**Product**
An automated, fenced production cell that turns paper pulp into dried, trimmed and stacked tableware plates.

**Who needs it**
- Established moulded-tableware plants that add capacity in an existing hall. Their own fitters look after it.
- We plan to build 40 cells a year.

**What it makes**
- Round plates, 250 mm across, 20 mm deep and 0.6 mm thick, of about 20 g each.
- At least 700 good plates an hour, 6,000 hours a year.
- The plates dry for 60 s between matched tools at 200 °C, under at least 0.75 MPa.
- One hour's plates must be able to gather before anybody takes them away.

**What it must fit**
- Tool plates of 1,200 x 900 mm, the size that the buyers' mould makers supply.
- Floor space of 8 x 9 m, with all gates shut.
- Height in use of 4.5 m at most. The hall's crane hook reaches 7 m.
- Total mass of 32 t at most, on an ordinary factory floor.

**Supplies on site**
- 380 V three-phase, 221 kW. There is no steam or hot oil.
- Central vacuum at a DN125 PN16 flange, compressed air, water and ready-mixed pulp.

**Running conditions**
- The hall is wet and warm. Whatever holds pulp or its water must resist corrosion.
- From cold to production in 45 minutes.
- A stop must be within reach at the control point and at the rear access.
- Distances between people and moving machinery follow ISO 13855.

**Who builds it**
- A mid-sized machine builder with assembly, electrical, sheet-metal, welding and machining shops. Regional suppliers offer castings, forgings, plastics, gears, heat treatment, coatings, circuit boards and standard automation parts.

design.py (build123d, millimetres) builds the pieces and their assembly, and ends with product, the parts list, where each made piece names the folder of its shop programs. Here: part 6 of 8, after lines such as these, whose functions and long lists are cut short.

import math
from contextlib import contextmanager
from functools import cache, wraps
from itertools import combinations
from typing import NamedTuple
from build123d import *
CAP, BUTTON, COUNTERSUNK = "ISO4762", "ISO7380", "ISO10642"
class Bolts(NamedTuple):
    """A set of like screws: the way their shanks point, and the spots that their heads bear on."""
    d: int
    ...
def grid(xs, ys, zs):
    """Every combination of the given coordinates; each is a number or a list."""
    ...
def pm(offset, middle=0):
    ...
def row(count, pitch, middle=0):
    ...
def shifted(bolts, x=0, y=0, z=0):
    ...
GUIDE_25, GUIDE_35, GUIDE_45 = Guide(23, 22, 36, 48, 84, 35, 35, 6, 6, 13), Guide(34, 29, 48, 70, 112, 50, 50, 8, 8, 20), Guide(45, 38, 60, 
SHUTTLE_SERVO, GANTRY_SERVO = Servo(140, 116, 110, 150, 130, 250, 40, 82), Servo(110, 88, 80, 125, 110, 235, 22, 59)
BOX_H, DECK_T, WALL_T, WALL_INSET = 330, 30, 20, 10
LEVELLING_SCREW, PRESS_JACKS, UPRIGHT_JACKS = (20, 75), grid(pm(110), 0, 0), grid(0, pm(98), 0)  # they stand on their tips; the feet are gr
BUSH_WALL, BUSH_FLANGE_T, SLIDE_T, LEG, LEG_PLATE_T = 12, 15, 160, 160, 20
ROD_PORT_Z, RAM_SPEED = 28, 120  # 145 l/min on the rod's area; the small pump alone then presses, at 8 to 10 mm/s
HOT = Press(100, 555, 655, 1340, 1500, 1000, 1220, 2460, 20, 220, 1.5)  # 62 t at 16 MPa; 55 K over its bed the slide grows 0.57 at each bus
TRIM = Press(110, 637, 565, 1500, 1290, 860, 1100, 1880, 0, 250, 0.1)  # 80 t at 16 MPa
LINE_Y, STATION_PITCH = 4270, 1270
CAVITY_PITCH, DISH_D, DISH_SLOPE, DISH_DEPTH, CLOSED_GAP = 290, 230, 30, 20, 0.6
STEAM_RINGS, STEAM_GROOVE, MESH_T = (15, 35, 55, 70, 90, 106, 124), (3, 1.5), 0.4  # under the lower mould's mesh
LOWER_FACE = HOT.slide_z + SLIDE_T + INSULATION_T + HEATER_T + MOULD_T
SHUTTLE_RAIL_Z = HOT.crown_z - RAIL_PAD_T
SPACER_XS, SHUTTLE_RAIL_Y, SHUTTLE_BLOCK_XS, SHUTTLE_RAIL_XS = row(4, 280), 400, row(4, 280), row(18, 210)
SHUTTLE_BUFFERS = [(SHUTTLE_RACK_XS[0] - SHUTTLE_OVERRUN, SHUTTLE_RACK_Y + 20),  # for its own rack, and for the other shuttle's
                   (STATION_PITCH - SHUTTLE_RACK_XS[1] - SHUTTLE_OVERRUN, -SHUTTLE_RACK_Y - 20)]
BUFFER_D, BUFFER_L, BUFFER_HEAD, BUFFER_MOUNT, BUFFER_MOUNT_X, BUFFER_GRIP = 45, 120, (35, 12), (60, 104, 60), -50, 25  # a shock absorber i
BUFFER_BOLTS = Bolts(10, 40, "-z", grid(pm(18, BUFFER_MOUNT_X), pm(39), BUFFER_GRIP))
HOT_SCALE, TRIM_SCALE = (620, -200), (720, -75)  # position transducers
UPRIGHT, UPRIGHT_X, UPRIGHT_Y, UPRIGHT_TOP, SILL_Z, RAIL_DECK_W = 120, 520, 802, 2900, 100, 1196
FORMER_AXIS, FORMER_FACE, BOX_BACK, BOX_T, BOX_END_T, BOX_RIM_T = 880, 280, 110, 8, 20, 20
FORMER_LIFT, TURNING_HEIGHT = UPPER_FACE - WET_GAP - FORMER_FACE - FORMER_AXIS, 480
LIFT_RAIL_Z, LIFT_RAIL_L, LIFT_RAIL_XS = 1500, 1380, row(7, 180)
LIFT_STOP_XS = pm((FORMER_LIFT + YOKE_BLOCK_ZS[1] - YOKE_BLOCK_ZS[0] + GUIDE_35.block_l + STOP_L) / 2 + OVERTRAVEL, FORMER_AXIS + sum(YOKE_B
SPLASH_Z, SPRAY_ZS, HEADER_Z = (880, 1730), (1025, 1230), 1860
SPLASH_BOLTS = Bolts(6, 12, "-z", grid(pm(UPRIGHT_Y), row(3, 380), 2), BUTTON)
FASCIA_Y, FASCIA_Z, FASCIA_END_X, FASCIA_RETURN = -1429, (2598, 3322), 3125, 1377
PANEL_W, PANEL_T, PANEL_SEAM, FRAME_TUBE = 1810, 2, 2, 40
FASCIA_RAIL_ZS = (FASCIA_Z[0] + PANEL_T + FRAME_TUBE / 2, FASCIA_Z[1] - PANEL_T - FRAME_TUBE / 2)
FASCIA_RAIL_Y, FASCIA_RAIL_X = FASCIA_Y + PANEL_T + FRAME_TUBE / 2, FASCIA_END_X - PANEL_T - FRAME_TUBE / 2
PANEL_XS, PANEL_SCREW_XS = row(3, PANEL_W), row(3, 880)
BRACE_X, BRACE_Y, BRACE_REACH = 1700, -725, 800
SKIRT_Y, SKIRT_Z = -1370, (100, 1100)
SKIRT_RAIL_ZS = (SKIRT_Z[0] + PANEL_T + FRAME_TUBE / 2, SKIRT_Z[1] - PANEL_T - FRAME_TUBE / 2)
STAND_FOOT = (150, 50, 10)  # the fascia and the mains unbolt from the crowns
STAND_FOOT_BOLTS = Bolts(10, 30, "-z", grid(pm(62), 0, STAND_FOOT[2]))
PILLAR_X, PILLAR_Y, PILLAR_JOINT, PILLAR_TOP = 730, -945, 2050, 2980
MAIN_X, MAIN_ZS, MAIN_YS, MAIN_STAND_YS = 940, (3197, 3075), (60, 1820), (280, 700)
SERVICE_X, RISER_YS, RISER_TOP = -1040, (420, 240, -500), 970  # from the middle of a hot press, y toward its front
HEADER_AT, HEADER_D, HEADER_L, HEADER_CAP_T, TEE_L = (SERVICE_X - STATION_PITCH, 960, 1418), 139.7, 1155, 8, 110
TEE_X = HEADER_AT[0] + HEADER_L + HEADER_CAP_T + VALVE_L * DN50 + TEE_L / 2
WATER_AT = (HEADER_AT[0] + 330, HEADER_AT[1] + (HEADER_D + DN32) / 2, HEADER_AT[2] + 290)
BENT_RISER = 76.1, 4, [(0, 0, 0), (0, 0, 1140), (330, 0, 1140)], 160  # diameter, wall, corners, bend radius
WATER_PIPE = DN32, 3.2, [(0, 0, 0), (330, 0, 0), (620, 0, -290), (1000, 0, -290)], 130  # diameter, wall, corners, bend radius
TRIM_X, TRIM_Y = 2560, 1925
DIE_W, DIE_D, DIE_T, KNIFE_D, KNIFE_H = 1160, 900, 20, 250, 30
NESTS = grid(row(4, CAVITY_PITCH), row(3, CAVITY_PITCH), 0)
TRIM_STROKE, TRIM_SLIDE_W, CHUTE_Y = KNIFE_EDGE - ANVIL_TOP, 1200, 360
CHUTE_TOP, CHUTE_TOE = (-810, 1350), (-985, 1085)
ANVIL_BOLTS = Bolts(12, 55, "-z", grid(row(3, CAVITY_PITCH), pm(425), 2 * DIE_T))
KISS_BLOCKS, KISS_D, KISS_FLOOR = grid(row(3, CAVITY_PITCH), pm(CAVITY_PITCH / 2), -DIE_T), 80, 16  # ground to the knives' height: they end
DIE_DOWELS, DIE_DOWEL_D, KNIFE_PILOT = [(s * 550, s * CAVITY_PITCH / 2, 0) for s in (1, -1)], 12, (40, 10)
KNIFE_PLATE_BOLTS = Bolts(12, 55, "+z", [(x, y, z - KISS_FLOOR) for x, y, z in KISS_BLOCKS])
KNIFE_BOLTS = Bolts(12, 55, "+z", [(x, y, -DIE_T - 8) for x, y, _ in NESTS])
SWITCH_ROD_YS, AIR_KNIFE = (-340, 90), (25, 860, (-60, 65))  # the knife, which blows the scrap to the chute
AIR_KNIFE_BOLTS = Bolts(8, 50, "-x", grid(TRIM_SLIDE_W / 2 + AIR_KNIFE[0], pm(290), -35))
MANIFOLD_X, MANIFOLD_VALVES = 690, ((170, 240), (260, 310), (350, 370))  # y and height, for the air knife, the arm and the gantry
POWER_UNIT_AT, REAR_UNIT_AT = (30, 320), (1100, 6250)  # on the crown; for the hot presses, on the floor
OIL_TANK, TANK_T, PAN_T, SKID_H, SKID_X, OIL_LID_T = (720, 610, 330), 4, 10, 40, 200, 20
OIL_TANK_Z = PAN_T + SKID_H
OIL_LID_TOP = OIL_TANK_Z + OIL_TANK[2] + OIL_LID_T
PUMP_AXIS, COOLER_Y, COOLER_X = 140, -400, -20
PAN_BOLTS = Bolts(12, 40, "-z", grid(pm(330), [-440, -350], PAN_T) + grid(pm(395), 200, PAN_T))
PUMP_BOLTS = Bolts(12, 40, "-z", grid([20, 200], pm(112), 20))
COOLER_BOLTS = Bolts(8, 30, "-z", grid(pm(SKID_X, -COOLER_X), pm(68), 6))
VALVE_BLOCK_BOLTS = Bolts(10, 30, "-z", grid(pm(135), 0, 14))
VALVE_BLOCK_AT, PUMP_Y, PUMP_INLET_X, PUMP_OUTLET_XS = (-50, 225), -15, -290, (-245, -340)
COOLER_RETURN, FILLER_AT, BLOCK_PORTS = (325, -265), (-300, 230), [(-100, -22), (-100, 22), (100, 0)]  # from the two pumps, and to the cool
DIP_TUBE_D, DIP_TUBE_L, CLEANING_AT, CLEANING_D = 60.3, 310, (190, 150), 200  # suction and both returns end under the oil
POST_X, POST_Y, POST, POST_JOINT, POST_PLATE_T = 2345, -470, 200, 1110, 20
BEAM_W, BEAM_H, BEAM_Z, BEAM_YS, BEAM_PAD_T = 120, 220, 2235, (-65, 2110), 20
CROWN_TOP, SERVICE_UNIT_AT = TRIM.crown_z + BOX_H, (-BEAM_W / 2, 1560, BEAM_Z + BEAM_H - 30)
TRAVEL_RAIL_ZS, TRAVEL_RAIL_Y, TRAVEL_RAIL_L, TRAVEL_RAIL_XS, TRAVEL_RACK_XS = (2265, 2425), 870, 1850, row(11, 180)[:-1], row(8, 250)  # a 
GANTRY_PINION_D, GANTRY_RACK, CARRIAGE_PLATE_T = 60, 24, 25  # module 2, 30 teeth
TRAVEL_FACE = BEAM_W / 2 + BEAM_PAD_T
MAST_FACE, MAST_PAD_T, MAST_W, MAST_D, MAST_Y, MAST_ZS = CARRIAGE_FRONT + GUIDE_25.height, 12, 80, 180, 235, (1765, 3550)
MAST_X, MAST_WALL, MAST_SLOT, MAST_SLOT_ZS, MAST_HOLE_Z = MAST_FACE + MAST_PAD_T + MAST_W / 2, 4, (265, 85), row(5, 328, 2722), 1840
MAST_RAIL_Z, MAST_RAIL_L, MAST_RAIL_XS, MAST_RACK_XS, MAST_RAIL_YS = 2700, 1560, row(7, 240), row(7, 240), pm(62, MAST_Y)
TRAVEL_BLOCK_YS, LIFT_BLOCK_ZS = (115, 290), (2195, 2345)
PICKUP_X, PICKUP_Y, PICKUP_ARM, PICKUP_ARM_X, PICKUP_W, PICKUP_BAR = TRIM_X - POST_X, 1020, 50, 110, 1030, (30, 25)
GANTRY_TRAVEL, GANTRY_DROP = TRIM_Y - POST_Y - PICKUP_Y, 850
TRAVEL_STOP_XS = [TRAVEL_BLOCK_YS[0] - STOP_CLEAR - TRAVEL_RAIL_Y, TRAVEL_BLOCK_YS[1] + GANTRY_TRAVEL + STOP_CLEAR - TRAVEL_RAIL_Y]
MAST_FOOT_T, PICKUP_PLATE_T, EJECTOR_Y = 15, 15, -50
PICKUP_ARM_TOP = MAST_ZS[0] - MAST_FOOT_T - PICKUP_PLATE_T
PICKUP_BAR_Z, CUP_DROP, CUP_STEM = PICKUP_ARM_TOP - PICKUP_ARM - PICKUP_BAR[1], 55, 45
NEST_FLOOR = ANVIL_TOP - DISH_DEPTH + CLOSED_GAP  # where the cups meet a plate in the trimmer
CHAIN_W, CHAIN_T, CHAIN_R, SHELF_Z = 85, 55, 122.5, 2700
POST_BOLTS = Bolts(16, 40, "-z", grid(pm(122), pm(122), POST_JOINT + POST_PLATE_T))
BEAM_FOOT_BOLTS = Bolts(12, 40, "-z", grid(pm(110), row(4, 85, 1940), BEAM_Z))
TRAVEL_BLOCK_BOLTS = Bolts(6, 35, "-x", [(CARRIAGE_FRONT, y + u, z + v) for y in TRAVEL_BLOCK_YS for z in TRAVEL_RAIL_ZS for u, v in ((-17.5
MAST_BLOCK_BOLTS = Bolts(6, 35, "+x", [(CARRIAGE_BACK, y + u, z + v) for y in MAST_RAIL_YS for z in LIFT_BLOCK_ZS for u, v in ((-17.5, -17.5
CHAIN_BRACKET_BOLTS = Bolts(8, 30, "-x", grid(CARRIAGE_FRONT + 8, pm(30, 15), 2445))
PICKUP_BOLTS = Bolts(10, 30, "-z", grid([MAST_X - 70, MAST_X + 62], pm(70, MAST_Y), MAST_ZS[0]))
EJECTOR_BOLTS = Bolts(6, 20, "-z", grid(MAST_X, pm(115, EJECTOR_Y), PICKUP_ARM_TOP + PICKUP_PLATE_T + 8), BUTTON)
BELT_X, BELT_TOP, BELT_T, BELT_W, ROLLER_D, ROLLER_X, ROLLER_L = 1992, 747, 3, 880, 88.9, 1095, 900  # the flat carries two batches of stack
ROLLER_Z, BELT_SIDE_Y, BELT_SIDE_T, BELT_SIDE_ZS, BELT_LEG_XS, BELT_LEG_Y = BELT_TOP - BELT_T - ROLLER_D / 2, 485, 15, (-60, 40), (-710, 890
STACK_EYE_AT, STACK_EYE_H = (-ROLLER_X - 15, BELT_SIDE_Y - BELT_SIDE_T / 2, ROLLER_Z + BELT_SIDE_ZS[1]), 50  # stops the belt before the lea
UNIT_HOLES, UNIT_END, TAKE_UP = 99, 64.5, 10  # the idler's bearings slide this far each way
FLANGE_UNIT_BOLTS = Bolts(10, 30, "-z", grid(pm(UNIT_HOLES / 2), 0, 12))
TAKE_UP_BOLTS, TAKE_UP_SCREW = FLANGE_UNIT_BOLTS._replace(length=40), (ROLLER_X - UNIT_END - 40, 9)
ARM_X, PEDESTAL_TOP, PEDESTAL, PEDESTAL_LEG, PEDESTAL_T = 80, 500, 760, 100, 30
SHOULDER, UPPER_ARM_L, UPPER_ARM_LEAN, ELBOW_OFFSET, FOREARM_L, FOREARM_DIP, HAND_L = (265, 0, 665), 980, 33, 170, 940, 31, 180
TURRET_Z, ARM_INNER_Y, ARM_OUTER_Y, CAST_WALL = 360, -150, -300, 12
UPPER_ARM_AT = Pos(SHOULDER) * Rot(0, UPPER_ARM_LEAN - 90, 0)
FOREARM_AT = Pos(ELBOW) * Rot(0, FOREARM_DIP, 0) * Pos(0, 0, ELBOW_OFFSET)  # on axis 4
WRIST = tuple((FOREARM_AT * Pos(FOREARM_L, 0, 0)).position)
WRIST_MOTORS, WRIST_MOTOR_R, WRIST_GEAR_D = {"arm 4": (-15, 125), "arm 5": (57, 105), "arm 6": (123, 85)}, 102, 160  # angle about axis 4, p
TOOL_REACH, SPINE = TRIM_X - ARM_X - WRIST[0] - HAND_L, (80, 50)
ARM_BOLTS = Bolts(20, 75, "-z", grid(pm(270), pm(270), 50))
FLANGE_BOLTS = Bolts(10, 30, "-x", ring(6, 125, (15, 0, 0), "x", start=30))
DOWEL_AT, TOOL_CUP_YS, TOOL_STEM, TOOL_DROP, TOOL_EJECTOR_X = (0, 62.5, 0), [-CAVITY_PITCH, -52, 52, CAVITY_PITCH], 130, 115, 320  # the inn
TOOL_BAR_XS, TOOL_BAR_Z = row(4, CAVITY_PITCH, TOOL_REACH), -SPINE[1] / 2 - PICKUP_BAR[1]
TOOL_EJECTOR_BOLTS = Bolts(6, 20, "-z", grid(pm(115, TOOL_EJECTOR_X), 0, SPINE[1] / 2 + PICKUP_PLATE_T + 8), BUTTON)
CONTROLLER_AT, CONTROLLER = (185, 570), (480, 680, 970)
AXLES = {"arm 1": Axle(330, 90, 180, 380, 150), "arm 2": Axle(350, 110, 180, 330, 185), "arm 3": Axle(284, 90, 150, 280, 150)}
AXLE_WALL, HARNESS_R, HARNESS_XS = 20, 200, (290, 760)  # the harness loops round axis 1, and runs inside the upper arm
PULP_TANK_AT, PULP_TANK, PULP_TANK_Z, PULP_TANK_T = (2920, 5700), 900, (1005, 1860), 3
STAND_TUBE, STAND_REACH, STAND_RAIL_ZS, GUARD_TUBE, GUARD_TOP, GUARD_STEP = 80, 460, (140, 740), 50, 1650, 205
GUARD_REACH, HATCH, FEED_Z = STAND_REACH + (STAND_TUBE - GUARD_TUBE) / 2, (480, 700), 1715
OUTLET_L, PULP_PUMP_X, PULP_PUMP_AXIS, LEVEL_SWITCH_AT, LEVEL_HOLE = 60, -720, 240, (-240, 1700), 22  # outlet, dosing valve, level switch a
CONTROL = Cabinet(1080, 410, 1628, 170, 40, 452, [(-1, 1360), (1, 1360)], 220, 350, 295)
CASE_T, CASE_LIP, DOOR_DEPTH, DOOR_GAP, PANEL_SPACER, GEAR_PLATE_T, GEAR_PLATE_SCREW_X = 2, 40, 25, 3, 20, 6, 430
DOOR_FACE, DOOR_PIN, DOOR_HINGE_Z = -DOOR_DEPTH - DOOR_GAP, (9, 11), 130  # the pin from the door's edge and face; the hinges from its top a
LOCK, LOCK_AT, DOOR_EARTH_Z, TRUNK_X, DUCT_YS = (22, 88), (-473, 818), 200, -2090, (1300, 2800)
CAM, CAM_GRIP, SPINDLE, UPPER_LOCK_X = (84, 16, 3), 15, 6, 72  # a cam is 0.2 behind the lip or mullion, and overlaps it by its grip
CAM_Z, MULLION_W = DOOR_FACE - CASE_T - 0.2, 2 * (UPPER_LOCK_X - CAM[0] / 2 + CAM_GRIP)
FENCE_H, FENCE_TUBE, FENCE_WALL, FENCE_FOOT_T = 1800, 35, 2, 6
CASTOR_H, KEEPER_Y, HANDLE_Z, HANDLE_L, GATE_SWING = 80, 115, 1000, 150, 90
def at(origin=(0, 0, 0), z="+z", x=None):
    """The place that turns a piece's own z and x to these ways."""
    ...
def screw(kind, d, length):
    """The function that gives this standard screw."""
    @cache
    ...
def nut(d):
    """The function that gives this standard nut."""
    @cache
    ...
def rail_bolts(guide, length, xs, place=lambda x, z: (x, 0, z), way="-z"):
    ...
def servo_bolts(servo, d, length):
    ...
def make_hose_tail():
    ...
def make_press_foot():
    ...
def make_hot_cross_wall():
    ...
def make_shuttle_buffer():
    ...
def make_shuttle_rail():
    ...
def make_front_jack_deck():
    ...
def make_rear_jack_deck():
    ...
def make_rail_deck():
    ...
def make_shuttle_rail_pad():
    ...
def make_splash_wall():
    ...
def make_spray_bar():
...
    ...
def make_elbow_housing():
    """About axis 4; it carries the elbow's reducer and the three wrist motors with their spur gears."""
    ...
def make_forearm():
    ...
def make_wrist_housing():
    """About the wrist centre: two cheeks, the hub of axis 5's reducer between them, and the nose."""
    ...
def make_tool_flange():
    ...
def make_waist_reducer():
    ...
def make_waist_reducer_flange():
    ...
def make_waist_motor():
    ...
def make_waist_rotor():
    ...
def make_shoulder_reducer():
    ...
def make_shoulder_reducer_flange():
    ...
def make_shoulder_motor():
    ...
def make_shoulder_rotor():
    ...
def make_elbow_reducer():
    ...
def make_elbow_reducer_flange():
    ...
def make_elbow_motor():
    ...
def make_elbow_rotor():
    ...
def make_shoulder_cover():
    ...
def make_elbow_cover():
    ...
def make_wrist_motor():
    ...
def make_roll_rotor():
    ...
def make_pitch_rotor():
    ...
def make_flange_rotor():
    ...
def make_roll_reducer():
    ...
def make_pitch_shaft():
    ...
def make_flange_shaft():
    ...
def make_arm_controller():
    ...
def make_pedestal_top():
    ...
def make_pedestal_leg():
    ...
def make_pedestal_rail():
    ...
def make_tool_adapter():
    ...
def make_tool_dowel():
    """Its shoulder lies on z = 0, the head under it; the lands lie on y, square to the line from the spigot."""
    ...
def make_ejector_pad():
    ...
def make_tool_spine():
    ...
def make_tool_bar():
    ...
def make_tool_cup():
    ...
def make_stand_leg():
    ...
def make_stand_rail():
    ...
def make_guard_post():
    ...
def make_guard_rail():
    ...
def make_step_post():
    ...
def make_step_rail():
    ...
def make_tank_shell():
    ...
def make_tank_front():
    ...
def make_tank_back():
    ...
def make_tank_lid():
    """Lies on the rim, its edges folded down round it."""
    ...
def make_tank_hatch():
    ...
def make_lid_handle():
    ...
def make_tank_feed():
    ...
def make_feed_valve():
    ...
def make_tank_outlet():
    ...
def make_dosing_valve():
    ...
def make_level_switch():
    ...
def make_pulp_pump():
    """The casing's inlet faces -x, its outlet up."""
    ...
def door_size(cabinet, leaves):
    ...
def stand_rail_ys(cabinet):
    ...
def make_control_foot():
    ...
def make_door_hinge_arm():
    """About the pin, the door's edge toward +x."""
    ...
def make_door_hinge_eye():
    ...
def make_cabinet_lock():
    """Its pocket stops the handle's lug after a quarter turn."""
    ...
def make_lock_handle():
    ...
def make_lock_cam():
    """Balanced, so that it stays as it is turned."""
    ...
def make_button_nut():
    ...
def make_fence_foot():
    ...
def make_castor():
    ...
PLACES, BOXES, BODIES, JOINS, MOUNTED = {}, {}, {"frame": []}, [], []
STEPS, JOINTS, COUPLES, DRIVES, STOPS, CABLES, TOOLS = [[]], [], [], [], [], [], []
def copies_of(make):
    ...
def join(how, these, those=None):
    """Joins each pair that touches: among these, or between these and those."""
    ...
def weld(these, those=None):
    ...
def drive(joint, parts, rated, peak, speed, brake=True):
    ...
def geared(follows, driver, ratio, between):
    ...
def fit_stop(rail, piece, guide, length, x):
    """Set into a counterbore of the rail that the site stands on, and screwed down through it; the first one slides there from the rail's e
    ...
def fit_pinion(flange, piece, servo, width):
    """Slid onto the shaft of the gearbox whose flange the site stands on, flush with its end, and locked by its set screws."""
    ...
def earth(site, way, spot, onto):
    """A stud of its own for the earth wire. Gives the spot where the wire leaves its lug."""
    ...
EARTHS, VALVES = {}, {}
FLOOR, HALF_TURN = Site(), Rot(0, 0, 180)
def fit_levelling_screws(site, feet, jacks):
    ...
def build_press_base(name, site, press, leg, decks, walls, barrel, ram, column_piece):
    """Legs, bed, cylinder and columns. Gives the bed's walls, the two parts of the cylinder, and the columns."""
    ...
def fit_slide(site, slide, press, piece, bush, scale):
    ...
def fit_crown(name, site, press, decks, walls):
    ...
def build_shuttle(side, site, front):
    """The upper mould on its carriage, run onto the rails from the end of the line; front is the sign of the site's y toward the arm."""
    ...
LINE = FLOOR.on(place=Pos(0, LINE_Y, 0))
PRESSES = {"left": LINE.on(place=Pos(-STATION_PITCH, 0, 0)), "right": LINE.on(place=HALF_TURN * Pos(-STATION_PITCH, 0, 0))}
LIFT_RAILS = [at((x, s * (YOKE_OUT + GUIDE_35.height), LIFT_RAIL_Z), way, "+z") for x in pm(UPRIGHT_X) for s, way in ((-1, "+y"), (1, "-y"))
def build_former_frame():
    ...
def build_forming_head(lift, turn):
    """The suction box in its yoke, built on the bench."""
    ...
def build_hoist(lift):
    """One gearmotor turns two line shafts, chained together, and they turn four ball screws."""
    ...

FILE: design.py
def build_former():
    uprights = build_former_frame()
    lift, turn = LINE.on("former lift", Pos(0, 0, FORMER_AXIS)), LINE.on("former turn", Pos(0, 0, FORMER_AXIS))
    for rail in LIFT_RAILS:
        LINE.on(place=rail).put(make_lift_rail, "+z")
        LINE.on(place=rail).bolt(rail_bolts(GUIDE_35, 30, LIFT_RAIL_XS), sunk=10)
        fit_stop(LINE.on(place=rail), make_lift_stop, GUIDE_35, LIFT_RAIL_L, LIFT_STOP_XS[0])
    with LINE.aside("forming head", "+z", 2400):
        motor = build_forming_head(lift, turn)
    for rail in LIFT_RAILS:
        fit_stop(LINE.on(place=rail), make_lift_stop, GUIDE_35, LIFT_RAIL_L, LIFT_STOP_XS[1])
    deck = LINE.put(make_rail_deck, "+z", (0, 0, HOT.crown_z), travel=500)
    weld(deck, LINE.put(make_shuttle_rail_pad, "-z", *grid(0, pm(SHUTTLE_RAIL_Y), SHUTTLE_RAIL_Z)))
    weld(deck, uprights + LINE.put(make_hot_cross_wall, "+z", *[Pos(x + WALL_T / 2, 0, HOT.crown_z + DECK_T) * Rot(0, 0, 90) for x in pm(280)]))
    weld(LINE.put(make_front_jack_deck, "+z", (0, -UPRIGHT_Y, UPRIGHT_TOP)) + LINE.put(make_rear_jack_deck, "+z", (0, UPRIGHT_Y, UPRIGHT_TOP)), uprights)
    build_hoist(lift)
    for turned_by, which in ((Location(), "right"), (HALF_TURN, "left")):
        side, face = LINE.on(place=turned_by), UPRIGHT_X + UPRIGHT / 2
        wall = at((face, 0, sum(SPLASH_Z) / 2), "+x")
        with side.aside(which + " splash wall", "+x", 100):
            weld(side.put(make_splash_wall, "+x", wall), side.put(make_spray_bar, "-x", *grid(face, 0, list(SPRAY_ZS))))
        side.on(place=wall).bolt(SPLASH_BOLTS)
        header = side.put(make_spray_header, "+x", (face + 15, 0, HEADER_Z))
        weld(header, uprights + LINE.put(make_spray_header_cap, "-y", (side.point(face + 15, 0, 0)[0], -UPRIGHT_Y - 30, HEADER_Z)))
    EARTHS["former"] = earth(LINE, "+y", (-UPRIGHT_X + 20, UPRIGHT_Y + UPRIGHT / 2, 60), uprights)
    LINE.joint("former lift", "slide", "former lift", (0, 0, FORMER_AXIS), "+z", (0, FORMER_LIFT))
    lift.joint("former turn", "hinge", "former turn", (0, 0, 0), "+y", (0, 180), after={"former lift": TURNING_HEIGHT})
    drive("former turn", motor, 2200, 5500, 90)


def fit_buffer(site, spot, way):
    place = at((*spot, HOT.crown_z), "-z")
    site.put(make_shuttle_buffer, way, place)
    site.bolt(BUFFER_BOLTS, places=[place], sunk=BUFFER_MOUNT[2] - BUFFER_GRIP)


def build_shuttles():
    for y in pm(SHUTTLE_RAIL_Y):
        rail = LINE.on(place=at((0, y, SHUTTLE_RAIL_Z), "-z"))
        rail.put(make_shuttle_rail, "+z")
        rail.bolt(rail_bolts(GUIDE_45, 55, SHUTTLE_RAIL_XS), sunk=18)
    for site in PRESSES.values():
        fit_buffer(site, SHUTTLE_BUFFERS[1], "-z")
    for (side, site), front in zip(PRESSES.items(), (-1, 1)):
        build_shuttle(side, site, front)
        fit_buffer(site, SHUTTLE_BUFFERS[0], "-x")


def bolt_feet(site, way, *places):
    feet = site.put(make_stand_foot, way, *places)
    site.bolt(STAND_FOOT_BOLTS, places=places)
    return feet

def build_fascia():
    """The cladding hangs on a tube frame, which stands on two pillars and is bolted to both crowns."""
    top, half, middle = HOT.crown_z + BOX_H, FRAME_TUBE / 2, sum(FASCIA_Z) / 2
    pillars = grid(pm(PILLAR_X), PILLAR_Y, 0)
    stack = LINE.anchor(make_pipe_foot, *pillars)
    for piece, z in ((make_pillar_pipe, 10), (make_pillar_flange, PILLAR_JOINT), (make_pillar_head, PILLAR_JOINT + 20)):
        stack += LINE.on(place=Pos(0, 0, z)).put(piece, "+z", *pillars)
    weld(stack)
    wall_feet = bolt_feet(LINE, "-y", *[at((x, WALL_INSET - HOT.deck_d / 2, FASCIA_RAIL_ZS[0]), "-y") for x in pm(BRACE_X)])
    deck_feet = bolt_feet(LINE, "+z", *[Pos(x, BRACE_Y, top) for x in pm(BRACE_X)])
    with LINE.aside("fascia frame", "-y", 300):
        rails = LINE.put(make_panel_rail, "+z", *grid(0, FASCIA_RAIL_Y, list(FASCIA_RAIL_ZS)))
        rails += LINE.put(make_fascia_corner_rail, "-y", *[Pos(0, FASCIA_RAIL_Y, z) * Rot(0, turn, 0) for z in FASCIA_RAIL_ZS for turn in (0, 180)])
        rails += LINE.put(make_fascia_end_rail, "+y", *grid(pm(FASCIA_RAIL_X), FASCIA_RAIL_Y + half, list(FASCIA_RAIL_ZS)))
        studs = grid(pm(PANEL_W / 2) + pm(1.5 * PANEL_W - half), FASCIA_RAIL_Y, FASCIA_RAIL_ZS[0] + half) + grid(pm(FASCIA_RAIL_X), FASCIA_Y + FASCIA_RETURN - 25, FASCIA_RAIL_ZS[0] + half)
        rails += LINE.put(make_fascia_stud, "-y", *studs)
        stays = LINE.put(make_lower_outrigger, "+y", *grid(pm(BRACE_X), FASCIA_RAIL_Y + half, FASCIA_RAIL_ZS[0]))
        stays += LINE.put(make_pillar_stay, "+y", *grid(pm(PILLAR_X), FASCIA_RAIL_Y + half, FASCIA_RAIL_ZS[0]))
        upper = LINE.put(make_upper_outrigger, "+y", *grid(pm(BRACE_X), FASCIA_RAIL_Y + half, FASCIA_RAIL_ZS[1]))
        braces = LINE.put(make_fascia_brace, "+z", *[Pos(s * (BRACE_X + half), FASCIA_RAIL_Y + half, FASCIA_RAIL_ZS[1]) * Rot(0, 90 - 90 * s, 0) for s in (1, -1)])
        weld(rails + stays + upper + braces)
    masts = LINE.put(make_brace_mast, "+z", *grid(pm(BRACE_X), BRACE_Y, top + STAND_FOOT[2]))
    weld(stays, stack + wall_feet)
    weld(masts, upper + deck_feet)
    LINE.put(make_fascia_panel, "-y", *grid(pm(PANEL_W), FASCIA_Y, middle))
    LINE.put(make_middle_fascia_panel, "-y", (0, FASCIA_Y, middle))
    LINE.put(make_fascia_corner, "-y", *[Pos(s * FASCIA_END_X, FASCIA_Y, middle) * Rot(0, 90 - 90 * s, 0) for s in (1, -1)])
    LINE.put(make_name_plate, "-y", (0, FASCIA_Y, middle))
    LINE.bolt(panel_bolts(FASCIA_Y, FASCIA_RAIL_ZS, PANEL_XS), *corner_bolts(1), *corner_bolts(-1), NAME_PLATE_BOLTS)
    LINE.put(nut(6), "+y", *[at((x, FASCIA_Y + PANEL_T, z), "+y") for x, _, z in NAME_PLATE_BOLTS.spots])


def build_skirt():
    rail_y = SKIRT_Y + PANEL_T + FRAME_TUBE / 2
    spots = grid(row(4, PANEL_W - 30), rail_y + FRAME_TUBE, 0)
    feet = LINE.anchor(make_fence_foot, *spots)
    posts = LINE.on(place=Pos(0, 0, FENCE_FOOT_T)).put(make_skirt_post, "+z", *spots)
    weld(posts, feet + LINE.put(make_panel_rail, "-y", *grid(0, rail_y, list(SKIRT_RAIL_ZS))))
    LINE.put(make_skirt_panel, "-y", *grid(PANEL_XS, SKIRT_Y, sum(SKIRT_Z) / 2))
    LINE.bolt(panel_bolts(SKIRT_Y, SKIRT_RAIL_ZS, PANEL_XS))


def build_pipework():
    """The plant's vacuum and air reach the upper moulds by the unions behind the crowns, and the lower moulds by risers from its floor trench."""
    for s, name in zip((-1, 1), PRESSES):
        top, upper = LINE.on(place=Pos(s * MAIN_X, 0, 0)), VALVES.setdefault(name + " upper", [])
        feet = bolt_feet(top, "+z", *[Pos(0, y, HOT.crown_z + BOX_H) for y in MAIN_STAND_YS])
        stands = top.put(make_main_stand, "+z", *grid(0, list(MAIN_STAND_YS), HOT.crown_z + BOX_H))
        weld(stands, feet)
        for z, pipe, union, valve in zip(MAIN_ZS[::-1], (make_air_main, make_vacuum_main), (make_air_union, make_vacuum_union), (make_air_valve, make_vacuum_valve)):
            main = top.put(pipe, "+y", at((0, MAIN_YS[0], z), "+y"))
            upper += top.put(valve, "+z", at((0, MAIN_YS[0], z), "-y", "-x" if s > 0 else "+x"))
            weld(main, stands + upper[-1:] + top.put(union, "+y", at((0, MAIN_YS[1], z), "+y")))
        side = LINE.on(place=Pos(s * (STATION_PITCH - SERVICE_X), 0, 0) * Rot(0, 0, 90 + 90 * s))
        spots = grid(0, [s * y for y in RISER_YS], 0)
        feet, raised = side.anchor(make_pipe_foot, *spots), side.on(place=Pos(0, 0, 10))
        risers = raised.put(make_riser, "+z", *spots[:2]) + raised.put(make_bent_riser, "-x", spots[2])
        valves = VALVES[name + " lower"] = [side.put(valve, "-x", at((0, y, RISER_TOP), "+z", "-x"))[0] for valve, (_, y, _) in zip((make_vacuum_valve, make_air_valve), spots)]
        valves += raised.put(make_vacuum_valve, "+y" if s > 0 else "-y", Pos(spots[2]) * at(BENT_RISER[2][-1], "+x", "+y" if s > 0 else "-y"))
        JOINS.extend([pipe, other, "weld"] for pipe, *others in zip(risers, feet, valves) for other in others)


def build_former_services():
    """The plant's vacuum comes in at the header's flange, and its wash water at the hand valve."""
    x, y, z = HEADER_AT
    spots = grid([x + 420, x + 1050], y, 0)
    feet = LINE.anchor(make_pipe_foot, *spots)
    stands = LINE.on(place=Pos(0, 0, 10)).put(make_header_stand, "+z", *spots)
    header = LINE.put(make_vacuum_header, "+z", at((x + 5, y, z), "+x"))
    weld(stands, feet + header)
    weld(header, LINE.put(make_header_flange, "-x", at(HEADER_AT, "+x")))
    run = header + LINE.put(make_header_cap, "+y", at((x + HEADER_L, y, z), "+x")) + LINE.put(make_vacuum_valve, "+y", at((x + HEADER_L + HEADER_CAP_T, y, z), "+x", "+z"))
    run += LINE.put(make_blow_off_tee, "+y", (TEE_X, y, z)) + LINE.put(make_air_valve, "+y", at((TEE_X, y, z - TEE_L / 2), "-z", "+y"))
    JOINS.extend([a, b, "weld"] for a, b in zip(run, run[1:]))
    water = LINE.put(make_water_pipe, "+y", WATER_AT)
    valves = LINE.put(make_water_valve, "-x", at(WATER_AT, "-x", "+z")) + LINE.put(make_wash_valve, "+y", Pos(WATER_AT) * at(WATER_PIPE[2][-1], "+x", "+y"))
    JOINS.extend([water[0], other, "weld"] for other in header + valves)
    VALVES["former"] = [name for name in run + valves[1:] if "valve" in name]


def build_power_unit(name, site, on_floor=False):
    w, d, h = OIL_TANK
    with site.aside(name, "+z", 200):
        base = site.put(make_drip_pan, "+z")
        skids = site.put(make_skid, "+z", *grid(pm(SKID_X), 0, PAN_T + SKID_H / 2))
        tank = site.put(make_oil_tank, "+z", (0, 0, OIL_TANK_Z))
        ends = site.put(make_oil_tank_end, "+z", *grid([-w / 2 - TANK_T, w / 2], 0, OIL_TANK_Z))
        with site.aside(name + " lid", "+z", 350):
            lid = site.put(make_oil_tank_lid, "+z", (0, 0, OIL_LID_TOP))
            tops = [(PUMP_INLET_X, PUMP_Y, 15), (*VALVE_BLOCK_AT, 0), (*COOLER_RETURN, -OIL_LID_T)]
            weld(lid, site.put(make_dip_tube, "-z", *[(x, y, OIL_LID_TOP + z - DIP_TUBE_L) for x, y, z in tops], travel=50))
        weld(tank, site.put(make_cleaning_port, "+y", at((CLEANING_AT[0], d / 2, OIL_TANK_Z + CLEANING_AT[1]), "+y")))
        hooks = site.put(make_lifting_hook, "-z", *[Pos(s * (w / 2 + TANK_T), y, OIL_LID_TOP - 140) * Rot(0, 0, 90 - 90 * s) for s in (1, -1) for y in pm(260)])
        weld(skids, base + tank)
        weld(tank + ends + lid)
        weld(hooks, ends)
        cooler = site.on(place=Pos(COOLER_X, COOLER_Y, OIL_TANK_Z))
        cooler.put(make_oil_cooler, "-y")
        for spot in COOLER_BOLTS.spots:  # under the lid's edge and the fan, they come in from the side
            cooler.reach(screw(COOLER_BOLTS.kind, COOLER_BOLTS.d, COOLER_BOLTS.length), [(0, 0, COOLER_BOLTS.length + 2), (math.copysign(300, spot[0]), 0, 0)], spot)
    if on_floor:
        MOUNTED.extend(base)
    else:
        site.bolt(PAN_BOLTS)
    top = site.on(place=Pos(0, 0, OIL_LID_TOP))
    pump = top.on(place=Pos(0, PUMP_Y, 0))
    pump.put(make_pump_motor, "+z")
    pump.bolt(PUMP_BOLTS)
    pump.put(make_oil_pump, "-x", travel=30)
    pump.bolt(PUMP_FLANGE_BOLTS)
    top.put(make_valve_block, "+z", (*VALVE_BLOCK_AT, 0))
    top.bolt(shifted(VALVE_BLOCK_BOLTS, *VALVE_BLOCK_AT))
    cooler.put(make_hose_tail, "+z", *grid(pm(200), 0, 430))
    top.put(make_hose_tail, "+z", (*COOLER_RETURN, 0))
    top.put(make_oil_filler, "+z", (*FILLER_AT, 0))


def build_trimmer():
    name = "trimming ram"
    walls = (make_trim_bed_long_wall, make_trim_cross_wall, make_trim_cross_wall)
    bed, cylinder, _ = build_press_base(name, TRIMMER, TRIM, make_trim_press_leg, [make_trim_bed_deck] * 2, walls, make_trim_cylinder_barrel, make_trim_cylinder_ram, make_trim_column)
    slide = TRIMMER.on(name)
    body = fit_slide(TRIMMER, slide, TRIM, make_trim_slide, make_trim_guide_bush, TRIM_SCALE)
    weld(TRIMMER.put(make_switch_rod, "+z", *grid(TRIM_SCALE[0], list(SWITCH_ROD_YS), TRIM.bed_top), travel=DECK_T + 5), copies_of(make_trim_bed_deck))
    for y, z in zip(SWITCH_ROD_YS, (0, TRIM_STROKE)):
        switch = TRIMMER.on(place=Pos(TRIM_SCALE[0], y, TRIM.slide_z + SLIDE_T + z))
        switch.put(make_limit_switch, "+z", travel=TRIM_STROKE + 110 - z)
        switch.put(make_set_screw, "+x", at((18, 0, 0), "+x"))
    EARTHS["trimmer"] = earth(TRIMMER, "+y", (-450, TRIM.deck_d / 2 - WALL_INSET, TRIM.bed_top - 200), bed)
    cheeks = slide.put(make_chute_cheek, "-x", *grid(0, pm(CHUTE_Y), 0))
    weld(cheeks, body + slide.put(make_scrap_chute, "-x", Pos(CHUTE_TOE[0], 0, CHUTE_TOE[1]) * Rot(0, -CHUTE_SLOPE, 0)))
    table = slide.on(place=Pos(0, 0, TRIM.slide_z + SLIDE_T))
    join("press", table.put(make_die_dowel, "+z", *[(x, y, -DIE_T) for x, y, _ in DIE_DOWELS]), body)
    table.put(make_die_bolster, "+z", travel=3 * DIE_T)
    table.put(make_anvil_plate, "+z")
    table.bolt(ANVIL_BOLTS)
    table.put(make_air_knife, "+z", travel=700)
    table.bolt(AIR_KNIFE_BOLTS)
    floor, _, roof = fit_crown(name, TRIMMER, TRIM, (make_trim_crown_floor, make_trim_crown_roof), (make_trim_crown_long_wall, make_trim_cross_wall, make_trim_crown_side_wall))
    head = TRIMMER.on(place=Pos(0, 0, TRIM.crown_z))
    join("press", head.put(make_die_dowel, "-z", *[(x, y, -DIE_T) for x, y, _ in DIE_DOWELS]), floor)
    head.put(make_knife_plate, "-z")
    head.put(make_kiss_block, "-z", *[at(spot, "-z") for spot in KISS_BLOCKS])
    head.bolt(KNIFE_PLATE_BOLTS, sunk=KNIFE_H - KISS_FLOOR)
    head.put(make_ring_knife, "-z", *[at((x, y, -DIE_T), "-z") for x, y, _ in NESTS])
    head.bolt(KNIFE_BOLTS, sunk=KNIFE_H)
    weld(TRIMMER.put(make_air_manifold, "+z", (MANIFOLD_X, 0, TRIM.crown_z + BOX_H)), roof)
    build_power_unit("trimmer power unit", TRIM_POWER)
    build_power_unit("line power unit", LINE_POWER, on_floor=True)
    TRIMMER.joint(name, "slide", name, (0, 0, TRIM.slide_z), "+z", (0, TRIM_STROKE), after=ARM_CLEAR)
    drive(name, cylinder, 785000, 1030000, RAM_SPEED)  # its brake is the holding valve on the cylinder's cap


TRIMMER = FLOOR.on(place=Pos(TRIM_X, TRIM_Y, 0))
TRIM_POWER, LINE_POWER = TRIMMER.on(place=Pos(*POWER_UNIT_AT, TRIM.crown_z + BOX_H)), FLOOR.on(place=Pos(*REAR_UNIT_AT, 0) * HALF_TURN)

def fit_servo(name, site, place, way, toothed, joint, sense):
    """A geared servo with its pinion, which rolls on the rack."""
    wheel = site.on(name + " pinion")
    with site.aside(name + " drive", way, 80):
        motor = site.step(site.add(make_gantry_servo, place) + wheel.add(make_gantry_servo_shaft, place), way)
        gear = fit_pinion(wheel.on(place=place), make_gantry_pinion, GANTRY_SERVO, GANTRY_RACK)
    site.on(place=place).bolt_round(servo_bolts(GANTRY_SERVO, 8, 30), 28)
    site.joint(wheel.body, "hinge", wheel.body, tuple(place.position), "+x")
    geared(wheel.body, joint, sense * math.degrees(2 / GANTRY_PINION_D), gear + toothed)
    return motor


def fit_rails(site, piece, places, xs):
    for place in places:
        site.on(place=place).put(piece, "+z")
        site.on(place=place).bolt(rail_bolts(GUIDE_25, 25, xs))


def build_gantry_frame():
    lower = GANTRY.anchor(make_post_base) + GANTRY.put(make_lower_post, "+z", (0, 0, POST_PLATE_T)) + GANTRY.put(make_lower_post_flange, "+z", (0, 0, POST_JOINT))
    weld(lower)
    with GANTRY.aside("gantry beam", "+z", 100):
        upper = GANTRY.put(make_upper_post_flange, "+z", (0, 0, POST_JOINT)) + GANTRY.put(make_upper_post, "+z", (0, 0, POST_JOINT + POST_PLATE_T))
        upper += GANTRY.put(make_post_cap, "+z", (0, 0, CROWN_TOP)) + GANTRY.put(make_beam_seat, "+z", (0, 0, CROWN_TOP))
        beam = GANTRY.put(make_gantry_beam, "+z", (0, 0, BEAM_Z + BEAM_H / 2))
        weld(upper + beam)
        weld(beam, GANTRY.put(make_beam_foot, "-z") + GANTRY.put(make_beam_pad, "+x") + GANTRY.put(make_beam_cap, "+z", *grid(0, [BEAM_YS[0] - 5, BEAM_YS[1]], BEAM_Z + BEAM_H / 2)))
        weld(beam, GANTRY.put(make_air_service_unit, "-x", SERVICE_UNIT_AT))
    GANTRY.bolt(POST_BOLTS, BEAM_FOOT_BOLTS)
    fit_rails(GANTRY, make_travel_rail, travel_rail_places(), TRAVEL_RAIL_XS)
    toothed = GANTRY.put(make_travel_rack, "+x", TRAVEL_RACK_AT)
    GANTRY.bolt(placed(rack_bolts(TRAVEL_RACK_XS), [TRAVEL_RACK_AT], "-x"))
    return toothed


def build_pickup(mast):
    with mast.aside("pickup", "-z", 60):
        frame = mast.put(make_pickup_plate, "+z")
        middle = PICKUP_ARM_TOP - PICKUP_ARM / 2
        frame += mast.put(make_pickup_arm, "-z", *grid(pm(PICKUP_ARM_X, PICKUP_X), 160, middle))
        frame += mast.put(make_pickup_tie, "-z", *grid(PICKUP_X - PICKUP_ARM_X + PICKUP_ARM / 2, [420, 1335], middle))
        frame += mast.put(make_pickup_bar, "-z", *grid(PICKUP_X, row(3, CAVITY_PITCH, PICKUP_Y), PICKUP_BAR_Z))
        frame += mast.put(make_pickup_side, "-z", *grid(pm((PICKUP_W - PICKUP_BAR[0]) / 2, PICKUP_X), PICKUP_Y, PICKUP_BAR_Z))
        weld(frame)
        cups = mast.put(make_pickup_cup, "-z", *[(PICKUP_X + x, PICKUP_Y + y, PICKUP_BAR_Z) for x, y, _ in NESTS])
        mast.put(make_ejector_bank, "+z", (MAST_X, EJECTOR_Y, PICKUP_ARM_TOP + PICKUP_PLATE_T))
        mast.bolt(EJECTOR_BOLTS)
    mast.bolt(PICKUP_BOLTS)
    TOOLS.append({"on": cups[0], "at": mast.point(PICKUP_X, PICKUP_Y, PICKUP_BAR_Z - CUP_DROP), "payload_kg": 10})

def build_gantry():
    travel_rack = build_gantry_frame()
    carriage, mast = GANTRY.on("gantry travel"), GANTRY.on("gantry lift")
    with GANTRY.aside("gantry carriage", "-y", 450):
        carriage.put(make_carriage_plate, "+x")
        carriage.put(make_gantry_block, "+x", *[at((MAST_FACE, y, z), "-x", "+z") for y in MAST_RAIL_YS for z in LIFT_BLOCK_ZS])
        carriage.bolt(MAST_BLOCK_BOLTS)
        carriage.put(make_gantry_block, "-x", *[at((TRAVEL_FACE, y, z), "+x", "+y") for y in TRAVEL_BLOCK_YS for z in TRAVEL_RAIL_ZS])
        carriage.bolt(TRAVEL_BLOCK_BOLTS)
    for rail in travel_rail_places():
        for x in TRAVEL_STOP_XS:
            fit_stop(GANTRY.on(place=rail), make_gantry_stop, GUIDE_25, TRAVEL_RAIL_L, x)
    travel = fit_servo("gantry travel", carriage, TRAVEL_SERVO_AT, "+x", travel_rack, "gantry travel", 1)
    with GANTRY.aside("mast", "-z", 1400):
        column_tube = mast.put(make_mast, "+z", (MAST_X, MAST_Y, MAST_ZS[0]))
        back = mast.put(make_mast_back, "-x", (MAST_X, MAST_Y, MAST_ZS[0]))
        weld(column_tube + back + mast.put(make_mast_pad, "-x") + mast.put(make_mast_foot, "-z"))
        fit_rails(mast, make_mast_rail, mast_rail_places(), MAST_RAIL_XS)
        mast_rack = mast.put(make_mast_rack, "-x", MAST_RACK_AT)
        mast.bolt(placed(rack_bolts(MAST_RACK_XS), [MAST_RACK_AT], "+x"))
    for rail, x in mast_stops():
        fit_stop(mast.on(place=rail), make_gantry_stop, GUIDE_25, MAST_RAIL_L, x)
    weld(mast.put(make_chain_hanger, "+x"), column_tube)
    lift = fit_servo("gantry lift", carriage, LIFT_SERVO_AT, "-x", mast_rack, "gantry lift", 1)
    build_pickup(mast)
    GANTRY.step(GANTRY.add(make_travel_chain_run, TRAVEL_CHAIN_AT) + carriage.add(make_travel_chain_bend, TRAVEL_CHAIN_AT), "+z")
    GANTRY.bolt(CHAIN_ANCHOR_BOLTS)
    with GANTRY.aside("chain bracket", "+z", 100):
        shelf = carriage.put(make_chain_shelf, "+z")
        weld(shelf, carriage.put(make_chain_bracket, "+x") + carriage.put(make_chain_upstand, "+z") + carriage.put(make_junction_box, "+z", (-5, -120, SHELF_Z + 6)))
    carriage.bolt(CHAIN_BRACKET_BOLTS, CHAIN_BOLTS["shelf"])
    GANTRY.step(carriage.add(make_lift_chain_run, LIFT_CHAIN_AT) + mast.add(make_lift_chain_bend, LIFT_CHAIN_AT), "+z")
    carriage.bolt(CHAIN_BOLTS["upstand"])
    mast.bolt(CHAIN_BOLTS["hanger"])
    GANTRY.joint("gantry travel", "slide", "gantry travel", (TRAVEL_FACE, 200, 2345), "+y", (0, GANTRY_TRAVEL), after=ARM_CLEAR)
    carriage.joint("gantry lift", "slide", "gantry lift", (MAST_FACE, MAST_Y, 2270), "+z", (-GANTRY_DROP, 0))
    drive("gantry travel", travel, 1520, 4500, 940)
    drive("gantry lift", lift, 1520, 4500, 940)


def build_belt():
    legs = grid(BELT_LEG_XS, pm(BELT_LEG_Y), 0)
    castors = BELT.put(make_castor, "+z", *legs)
    MOUNTED.extend(castors)  # it stands on them braked, not anchored
    frame = BELT.on(place=Pos(0, 0, CASTOR_H)).put(make_belt_leg, "+z", *legs)
    frame += BELT.put(make_belt_cross_tube, "+z", *grid(BELT_LEG_XS, 0, ROLLER_Z + BELT_SIDE_ZS[0] - 20))
    rollers, ends = {}, [(-1, "-y"), (1, "+y")]
    for name, x in (("belt", -ROLLER_X), ("belt idler", ROLLER_X)):
        roller = BELT.on(name, Pos(x, 0, ROLLER_Z))
        with BELT.aside(name + " roller", "+z", 150):
            shell = roller.put(make_roller_tube, "+z", at((0, -ROLLER_L / 2, 0), "+y"))
            stubs = [roller.put(make_roller_drive_stub if (name, s) == ("belt", 1) else make_roller_stub, way, at((0, s * ROLLER_L / 2, 0), way))[0] for s, way in ends]
            weld(shell, stubs)
        rollers[name] = roller, shell, stubs
        BELT.joint(name, "hinge", name, (x, 0, ROLLER_Z), "+y")
    frame += BELT.put(make_slider_bed, "+z", (0, 0, BELT_TOP - BELT_T - 0.5))
    for s, way in ends:
        frame += BELT.put(make_belt_side, way, (0, s * (BELT_SIDE_Y - BELT_SIDE_T / 2), ROLLER_Z), travel=200)
        frame += BELT.put(make_take_up_lug, way, Pos(ROLLER_X - UNIT_END - 20, s * BELT_SIDE_Y, ROLLER_Z) * Rot(90 - 90 * s, 0, 0))
    weld(frame + castors)
    weld(BELT.put(make_stack_eye, "+z", STACK_EYE_AT), frame)
    EARTHS["belt"] = earth(BELT, "+y", (150 - ROLLER_X, BELT_SIDE_Y, ROLLER_Z), frame)
    for name, (roller, _, stubs) in rollers.items():
        for (s, way), stub in zip(ends, stubs):
            driven, place = (name, s) == ("belt", 1), at((0, s * BELT_SIDE_Y, 0), way, "-x" if s > 0 else "+x")
            unit = roller.step(roller.on("frame").add(make_belt_gearmotor if driven else make_flange_bearing, place) + roller.add(make_belt_gearmotor_hub if driven else make_flange_bearing_ring, place), way, 140)
            if name == "belt idler":
                roller.on("frame").put(nut(10), "+z", *[place * at((x, 0, -BELT_SIDE_T), "-z") for x, _, _ in TAKE_UP_BOLTS.spots], travel=80)
                BELT.bolt(Bolts(10, 40, "+x", [(TAKE_UP_SCREW[0], s * (BELT_SIDE_Y + TAKE_UP_SCREW[1]), ROLLER_Z)]))
            roller.on("frame").bolt(FLANGE_UNIT_BOLTS if name == "belt" else TAKE_UP_BOLTS, places=[place])
            join("press", [stub], unit[1:])
            if driven:
                drive("belt", unit, 45, 90, 280, brake=False)
    band = BELT.add(make_belt, (0, 0, ROLLER_Z))
    STEPS[-1].append({"put": band, "in_place": "wound"})  # drawn round open and laced, then stretched by the take-up screws
    COUPLES.append({"follows": "belt idler", "drive": "belt", "between": rollers["belt idler"][1] + rollers["belt"][1], "belt": band[0]})


GANTRY, BELT = FLOOR.on(place=Pos(POST_X, POST_Y, 0)), FLOOR.on(place=Pos(BELT_X, POST_Y + PICKUP_Y, 0))

def build_pedestal():
    reach = PEDESTAL / 2 - PEDESTAL_LEG / 2 - 10
    spots, floor = grid(pm(reach), pm(reach), 0), ARM_SITE.on(place=Pos(0, 0, -PEDESTAL_TOP))
    feet = floor.anchor(make_press_foot, *spots)
    fit_levelling_screws(floor, spots, PRESS_JACKS)
    legs = floor.on(place=Pos(0, 0, LEG_PLATE_T)).put(make_pedestal_leg, "+z", *spots)
    rails = ARM_SITE.put(make_pedestal_rail, "+z", *[Rot(0, 0, 90 * k) * Pos(0, reach, -PEDESTAL_T - 70) for k in range(4)])
    weld(legs, feet + rails + ARM_SITE.put(make_pedestal_top, "+z"))


def fit_axle(name, carrier, driven, pieces):
    """Reducer case and motor on the carrier, the reducer's flange on the other link."""
    axle, place = AXLES[name], AXLE_AT[name]
    back, rotor = place * Rot(180, 0, 0) * Pos(0, 0, axle.h + AXLE_WALL), carrier.on(name + " rotor")
    parts = carrier.add(pieces[0], place) + carrier.on(driven).add(pieces[1], place) + carrier.add(pieces[2], back) + rotor.add(pieces[3], back)
    carrier.joint(rotor.body, "hinge", rotor.body, tuple(place.position), "+z" if name == "arm 1" else "+y")
    geared(rotor.body, name, axle.ratio, [parts[3], parts[1]])
    return parts


def build_arm():
    base, turret, upper = ARM_SITE, ARM_SITE.on("arm 1"), ARM_SITE.on("arm 2", UPPER_ARM_AT)
    elbow, forearm = ARM_SITE.on("arm 3", FOREARM_AT), ARM_SITE.on("arm 4", FOREARM_AT)
    hand, flange, along = ARM_SITE.on("arm 5", Pos(WRIST)), ARM_SITE.on("arm 6", Pos(WRIST)), at(z="+x")
    base.joint("arm 1", "hinge", "arm 1", (0, 0, TURRET_Z), "+z", (-90, 270))  # the controller's safe limits hold it to -10 to 140, and the tool 500 inside the fence
    turret.joint("arm 2", "hinge", "arm 2", SHOULDER, "+y", (-60 - UPPER_ARM_LEAN, 75 - UPPER_ARM_LEAN))
    upper.joint("arm 3", "hinge", "arm 3", (UPPER_ARM_L, 0, 0), "+y", (-145, 75))
    elbow.joint("arm 4", "hinge", "arm 4", (335, 0, 0), "+x", (-360, 360))
    forearm.joint("arm 5", "hinge", "arm 5", (FOREARM_L, 0, 0), "+y", (FOREARM_DIP - 125, FOREARM_DIP + 125))
    hand.joint("arm 6", "hinge", "arm 6", (HAND_L, 0, 0), "+x", (-360, 360))
    parts = base.add(make_arm_base) + turret.add(make_arm_turret) + upper.add(make_upper_arm) + elbow.add(make_elbow_housing) + forearm.add(make_forearm)
    parts += upper.add(make_shoulder_cover, at((0, ARM_OUTER_Y + 8, 0), "-y")) + upper.add(make_elbow_cover, at((UPPER_ARM_L, ARM_OUTER_Y + 13, 0), "-y"))
    wrist, plate_ = hand.add(make_wrist_housing), flange.add(make_tool_flange)
    for name, carrier, driven, pieces, rated, speed in (
            ("arm 1", turret, "frame", (make_waist_reducer, make_waist_reducer_flange, make_waist_motor, make_waist_rotor), 4000, 120),
            ("arm 2", turret, "arm 2", (make_shoulder_reducer, make_shoulder_reducer_flange, make_shoulder_motor, make_shoulder_rotor), 6000, 110),
            ("arm 3", elbow, "arm 2", (make_elbow_reducer, make_elbow_reducer_flange, make_elbow_motor, make_elbow_rotor), 3000, 120)):
        axle = fit_axle(name, carrier, driven, pieces)
        drive(name, axle[2:], rated, 2.5 * rated, speed)
        parts += axle
    roll = forearm.add(make_roll_reducer, along)
    shafts = {"arm 4": roll, "arm 5": elbow.on("arm 5 shaft").add(make_pitch_shaft, along), "arm 6": elbow.on("arm 6 shaft").add(make_flange_shaft, along)}
    spur = WRIST_GEAR_D / (2 * WRIST_MOTOR_R - WRIST_GEAR_D)
    for name, piece, ratio, rated, speed in (("arm 4", make_roll_rotor, 105, 700, 170), ("arm 5", make_pitch_rotor, 105, 700, 170), ("arm 6", make_flange_rotor, 70, 350, 250)):
        spot, rotor = wrist_motor_spot(name, 70), elbow.on(name + " rotor")
        motor = elbow.add(make_wrist_motor, at(spot, "-x", "-z" if name == "arm 4" else "+y")) + rotor.add(piece, at(spot, "-x"))
        elbow.joint(rotor.body, "hinge", rotor.body, spot, "+x")
        if name == "arm 4":
            geared(rotor.body, name, -ratio, motor[1:] + roll)
        else:
            elbow.joint(name + " shaft", "hinge", name + " shaft", (335, 0, 0), "+x")
            geared(name + " shaft", name, ratio / spur, shafts[name] + (wrist if name == "arm 5" else plate_))
            geared(rotor.body, name + " shaft", -spur, motor[1:] + shafts[name])
        drive(name, motor, rated, 2.5 * rated, speed)
        parts += motor + shafts[name]
    tool = flange.on(place=Pos(HAND_L, 0, 0))
    with base.aside("arm with its tool", "-x", 2000):
        base.step(parts + wrist + plate_, "+z")
        with tool.aside("suction tool", "+x", 100):
            adapter = tool.put(make_tool_adapter, "+x", along)
            weld(tool.put(make_tool_spine, "+x"), adapter + tool.put(make_tool_bar, "-z", *grid(TOOL_BAR_XS, 0, TOOL_BAR_Z)) + tool.put(make_ejector_pad, "+z"))
            join("press", tool.put(make_tool_dowel, "-x", at(DOWEL_AT, "+x")), adapter)
            tool.put(make_tool_cup, "-z", *grid(TOOL_BAR_XS, TOOL_CUP_YS, TOOL_BAR_Z))
            tool.put(make_ejector_bank, "+z", Pos(TOOL_EJECTOR_X, 0, SPINE[1] / 2 + PICKUP_PLATE_T) * Rot(0, 0, 90))
            tool.bolt(TOOL_EJECTOR_BOLTS)
        tool.bolt(FLANGE_BOLTS, singly=True)
    base.bolt_round(ARM_BOLTS, 250)
    TOOLS.append({"on": plate_[0], "at": tool.point(0, 0, 0), "payload_kg": 100})
    MOUNTED.extend(FLOOR.put(make_arm_controller, "+z", (*CONTROLLER_AT, 0)))  # it stands by its weight


def arm_pose(x, y, z, heading):
    """The six joints' values that bring the wrist centre to this point, the tool level along the heading."""
    dx, dy, up = x - ARM_X, y - TRIM_Y, z - PEDESTAL_TOP - SHOULDER[2]
    waist, out, reach = math.degrees(math.atan2(dy, dx)), math.hypot(dx, dy) - SHOULDER[0], math.hypot(FOREARM_L, ELBOW_OFFSET)
    chord, rise = math.hypot(out, up), math.degrees(math.atan2(up, out))
    lean = 90 - rise - math.degrees(math.acos((UPPER_ARM_L ** 2 + chord ** 2 - reach ** 2) / (2 * UPPER_ARM_L * chord)))
    dip = math.degrees(math.acos((reach ** 2 + chord ** 2 - UPPER_ARM_L ** 2) / (2 * reach * chord)) + math.atan2(ELBOW_OFFSET, FOREARM_L)) - rise
    wrist = Plane((Rot(0, 0, waist) * Rot(0, dip, 0)).inverse() * Rot(0, 0, heading))
    a, b, c = wrist.x_dir, wrist.y_dir, wrist.z_dir
    angles = (waist, lean - UPPER_ARM_LEAN, dip - FOREARM_DIP - lean + UPPER_ARM_LEAN, math.degrees(math.atan2(-a.Y, a.Z)), FOREARM_DIP - math.degrees(math.acos(a.X)), math.degrees(math.atan2(-b.X, -c.X)))
    return {f"arm {k + 1}": round(angle, 2) for k, angle in enumerate(angles)}


ARM_SITE = FLOOR.on(place=Pos(ARM_X, TRIM_Y, PEDESTAL_TOP))
TOOL_HEIGHT, PICK_Y = 1750, LINE_Y - TOOL_REACH - HAND_L
PICK_Z, PLACE_Z = (floor + TOOL_DROP - TOOL_BAR_Z for floor in (LOWER_FACE - DISH_DEPTH + MESH_T + CLOSED_GAP, NEST_FLOOR))
ARM_CLEAR = arm_pose(STATION_PITCH, 2150, TOOL_HEIGHT, 90)  # between the trimmer and the right press

def build_tank():
    sides, corners, (bottom, top) = [Rot(0, 0, 90 * k) for k in range(4)], grid(pm(STAND_REACH), pm(STAND_REACH), 0), PULP_TANK_Z
    MOUNTED.extend(TANK.put(make_pulp_pump, "+z", Pos(PULP_PUMP_X, 0, 0) * HALF_TURN))
    feet = TANK.anchor(make_pipe_foot, *corners)
    frame = TANK.on(place=Pos(0, 0, 10)).put(make_stand_leg, "+z", *corners)
    weld(frame, feet)
    for z in (*STAND_RAIL_ZS, bottom - STAND_TUBE / 2):
        frame += TANK.put(make_stand_rail, "+z", *[side * Pos(0, -STAND_REACH, z) for side in sides], singly=True)
    weld(frame)
    weld(frame, TANK.put(make_stand_rail, "+z", *[Pos(x, 0, bottom - STAND_TUBE / 2) * Rot(0, 0, 90) for x in pm(200)]))
    EARTHS["tank"] = earth(TANK, "-x", (-STAND_REACH - STAND_TUBE / 2, STAND_REACH, 60), frame)
    guard = TANK.put(make_guard_post, "+z", *[side * Pos(x, -GUARD_REACH, bottom) for side in sides for x in row(4, 2 * GUARD_REACH / 3)[1:]])
    weld(guard, frame)
    guard += TANK.put(make_guard_rail, "+z", *[side * Pos(0, -GUARD_REACH, GUARD_TOP - GUARD_TUBE / 2) for side in sides], singly=True)
    step = TANK.on(place=Pos(-GUARD_REACH, -GUARD_REACH - GUARD_STEP, 0))
    base, post = step.anchor(make_fence_foot), step.put(make_step_post, "+z", (0, 0, FENCE_FOOT_T))
    ties = step.put(make_step_rail, "-x", *grid(0, GUARD_TUBE / 2, [600, GUARD_TOP - GUARD_TUBE / 2]))
    weld(guard)
    weld(post, base + ties)
    weld(ties, guard + frame)
    with TANK.aside("pulp tank", "+z", 1100):
        shell = TANK.put(make_tank_shell, "+z", (0, 0, bottom))
        outlet = TANK.put(make_tank_outlet, "-z", (0, 0, bottom + PULP_TANK_T - OUTLET_L))
        weld(shell, TANK.put(make_tank_front, "-y", (0, -PULP_TANK / 2, bottom)) + outlet)
        VALVES["tank"] = TANK.put(make_dosing_valve, "-z", at((0, 0, bottom + PULP_TANK_T - OUTLET_L), "-z", "+y"))
        weld(outlet, VALVES["tank"])
        back = TANK.put(make_tank_back, "+y", (0, PULP_TANK / 2 - PULP_TANK_T, bottom))
        feed = TANK.put(make_tank_feed, "+y", at((80, PULP_TANK / 2, FEED_Z), "+y"))
        weld(back, shell + feed + TANK.put(make_level_switch, "+y", at((LEVEL_SWITCH_AT[0], PULP_TANK / 2, LEVEL_SWITCH_AT[1]), "+y")))
        weld(feed, TANK.put(make_feed_valve, "+y", at((80, PULP_TANK / 2 + 60, FEED_Z), "+y", "+z")))
    JOINS.extend([shell[0], rail, "weld"] for rail in frame[-4:])
    with TANK.aside("tank lid", "+z", 100):
        lid = TANK.put(make_tank_lid, "+z", at((0, 0, top + 2), "-z"))
        weld(lid, TANK.put(make_lid_handle, "+z", *grid(pm(360), 0, top + 2)))
    JOINS.append([lid[0], shell[0], "rests"])
    JOINS.append([TANK.put(make_tank_hatch, "+z", (0, 0, top + 2))[0], lid[0], "rests"])


TANK = FLOOR.on(place=Pos(*PULP_TANK_AT, 0))

def build_stand(site, cabinet, rail, tie, leg):
    """Gives the lowest pieces: the feet, or the rails that lie on the crown."""
    ys, half = list(stand_rail_ys(cabinet)), cabinet.tube / 2
    if cabinet is CONTROL:
        base = site.anchor(make_control_foot, *grid(pm(cabinet.leg_x), ys, -cabinet.stand_h))
        legs = site.put(leg, "+z", *grid(pm(cabinet.leg_x), ys, FENCE_FOOT_T - cabinet.stand_h))
    else:
        base = site.put(rail, "+z", *grid(0, ys, half - cabinet.stand_h))
        legs = site.put(leg, "+z", *grid(row(4, 2 * cabinet.leg_x / 3), ys, cabinet.tube - cabinet.stand_h))
    rails = site.put(rail, "+z", *grid(0, ys, -half))
    weld(legs, base + rails)
    weld(site.put(tie, "+z", *grid(pm(cabinet.w / 2 - 56), 0, -half)), rails)
    return base


def hang_door(name, site, cabinet, piece, leaves, hand, shell, lock_at, snapped=(), buttons=()):
    """Fitted out on the bench; hand is 1 for a door that is hinged on the right."""
    (width, height), door = door_size(cabinet, leaves), site.on(name)
    pin = (hand * (cabinet.w / 2 - DOOR_PIN[0]), DOOR_FACE + DOOR_PIN[1])
    lock = door.on(place=at((lock_at[0], DOOR_FACE, lock_at[1]), "-y"))
    arms, eyes, handle = [], [], lock.on(name + " lock")
    for z in (DOOR_HINGE_Z, height - DOOR_HINGE_Z):
        place = Pos(*pin, z) * Rot(0, 90 - 90 * hand, 0)
        arms, eyes = arms + site.add(make_door_hinge_arm, place), eyes + door.add(make_door_hinge_eye, place)
        site.step([arms[-1], eyes[-1]], "-y")
    with site.aside(name, "-y", 100, last=(-hand * (CAM_GRIP + 2), 0, 0)):
        leaf = door.put(piece, "-y", at((hand * (cabinet.w - width) / 2, DOOR_FACE, height / 2), "+y", "+x" if hand > 0 else "-x"))
        join("snap", lock.step(lock.add(make_cabinet_lock) + handle.add(make_lock_handle), "+z")[:1], leaf)
        handle.put(make_lock_cam, "-z")
        handle.bolt(Bolts(4, 8, "+z", [(0, 0, CAM_Z - CAM[2])], BUTTON))
        for fitting, (x, z) in snapped:
            join("snap", door.put(fitting, "-y", at((x, DOOR_FACE, z), "-y")), leaf)
        for button, spots in buttons:
            door.put(button, "-y", *[at((x, DOOR_FACE, z), "-y") for x, z, _ in spots])
            door.put(make_button_nut, "+y", *[at((x, DOOR_FACE + CASE_T, z), "+y") for x, z, _ in spots], travel=50)
        EARTHS[name] = earth(door, "+y", (hand * (cabinet.w / 2 - 130), DOOR_FACE + CASE_T, DOOR_EARTH_Z), leaf)
    weld(arms, shell)
    weld(eyes, leaf)
    lock.joint(handle.body, "hinge", handle.body, (0, 0, 0), "+z", (0, 90))
    site.joint(name, "hinge", name, (*pin, 0), "+z" if hand > 0 else "-z", (0, 90), after={handle.body: 90})
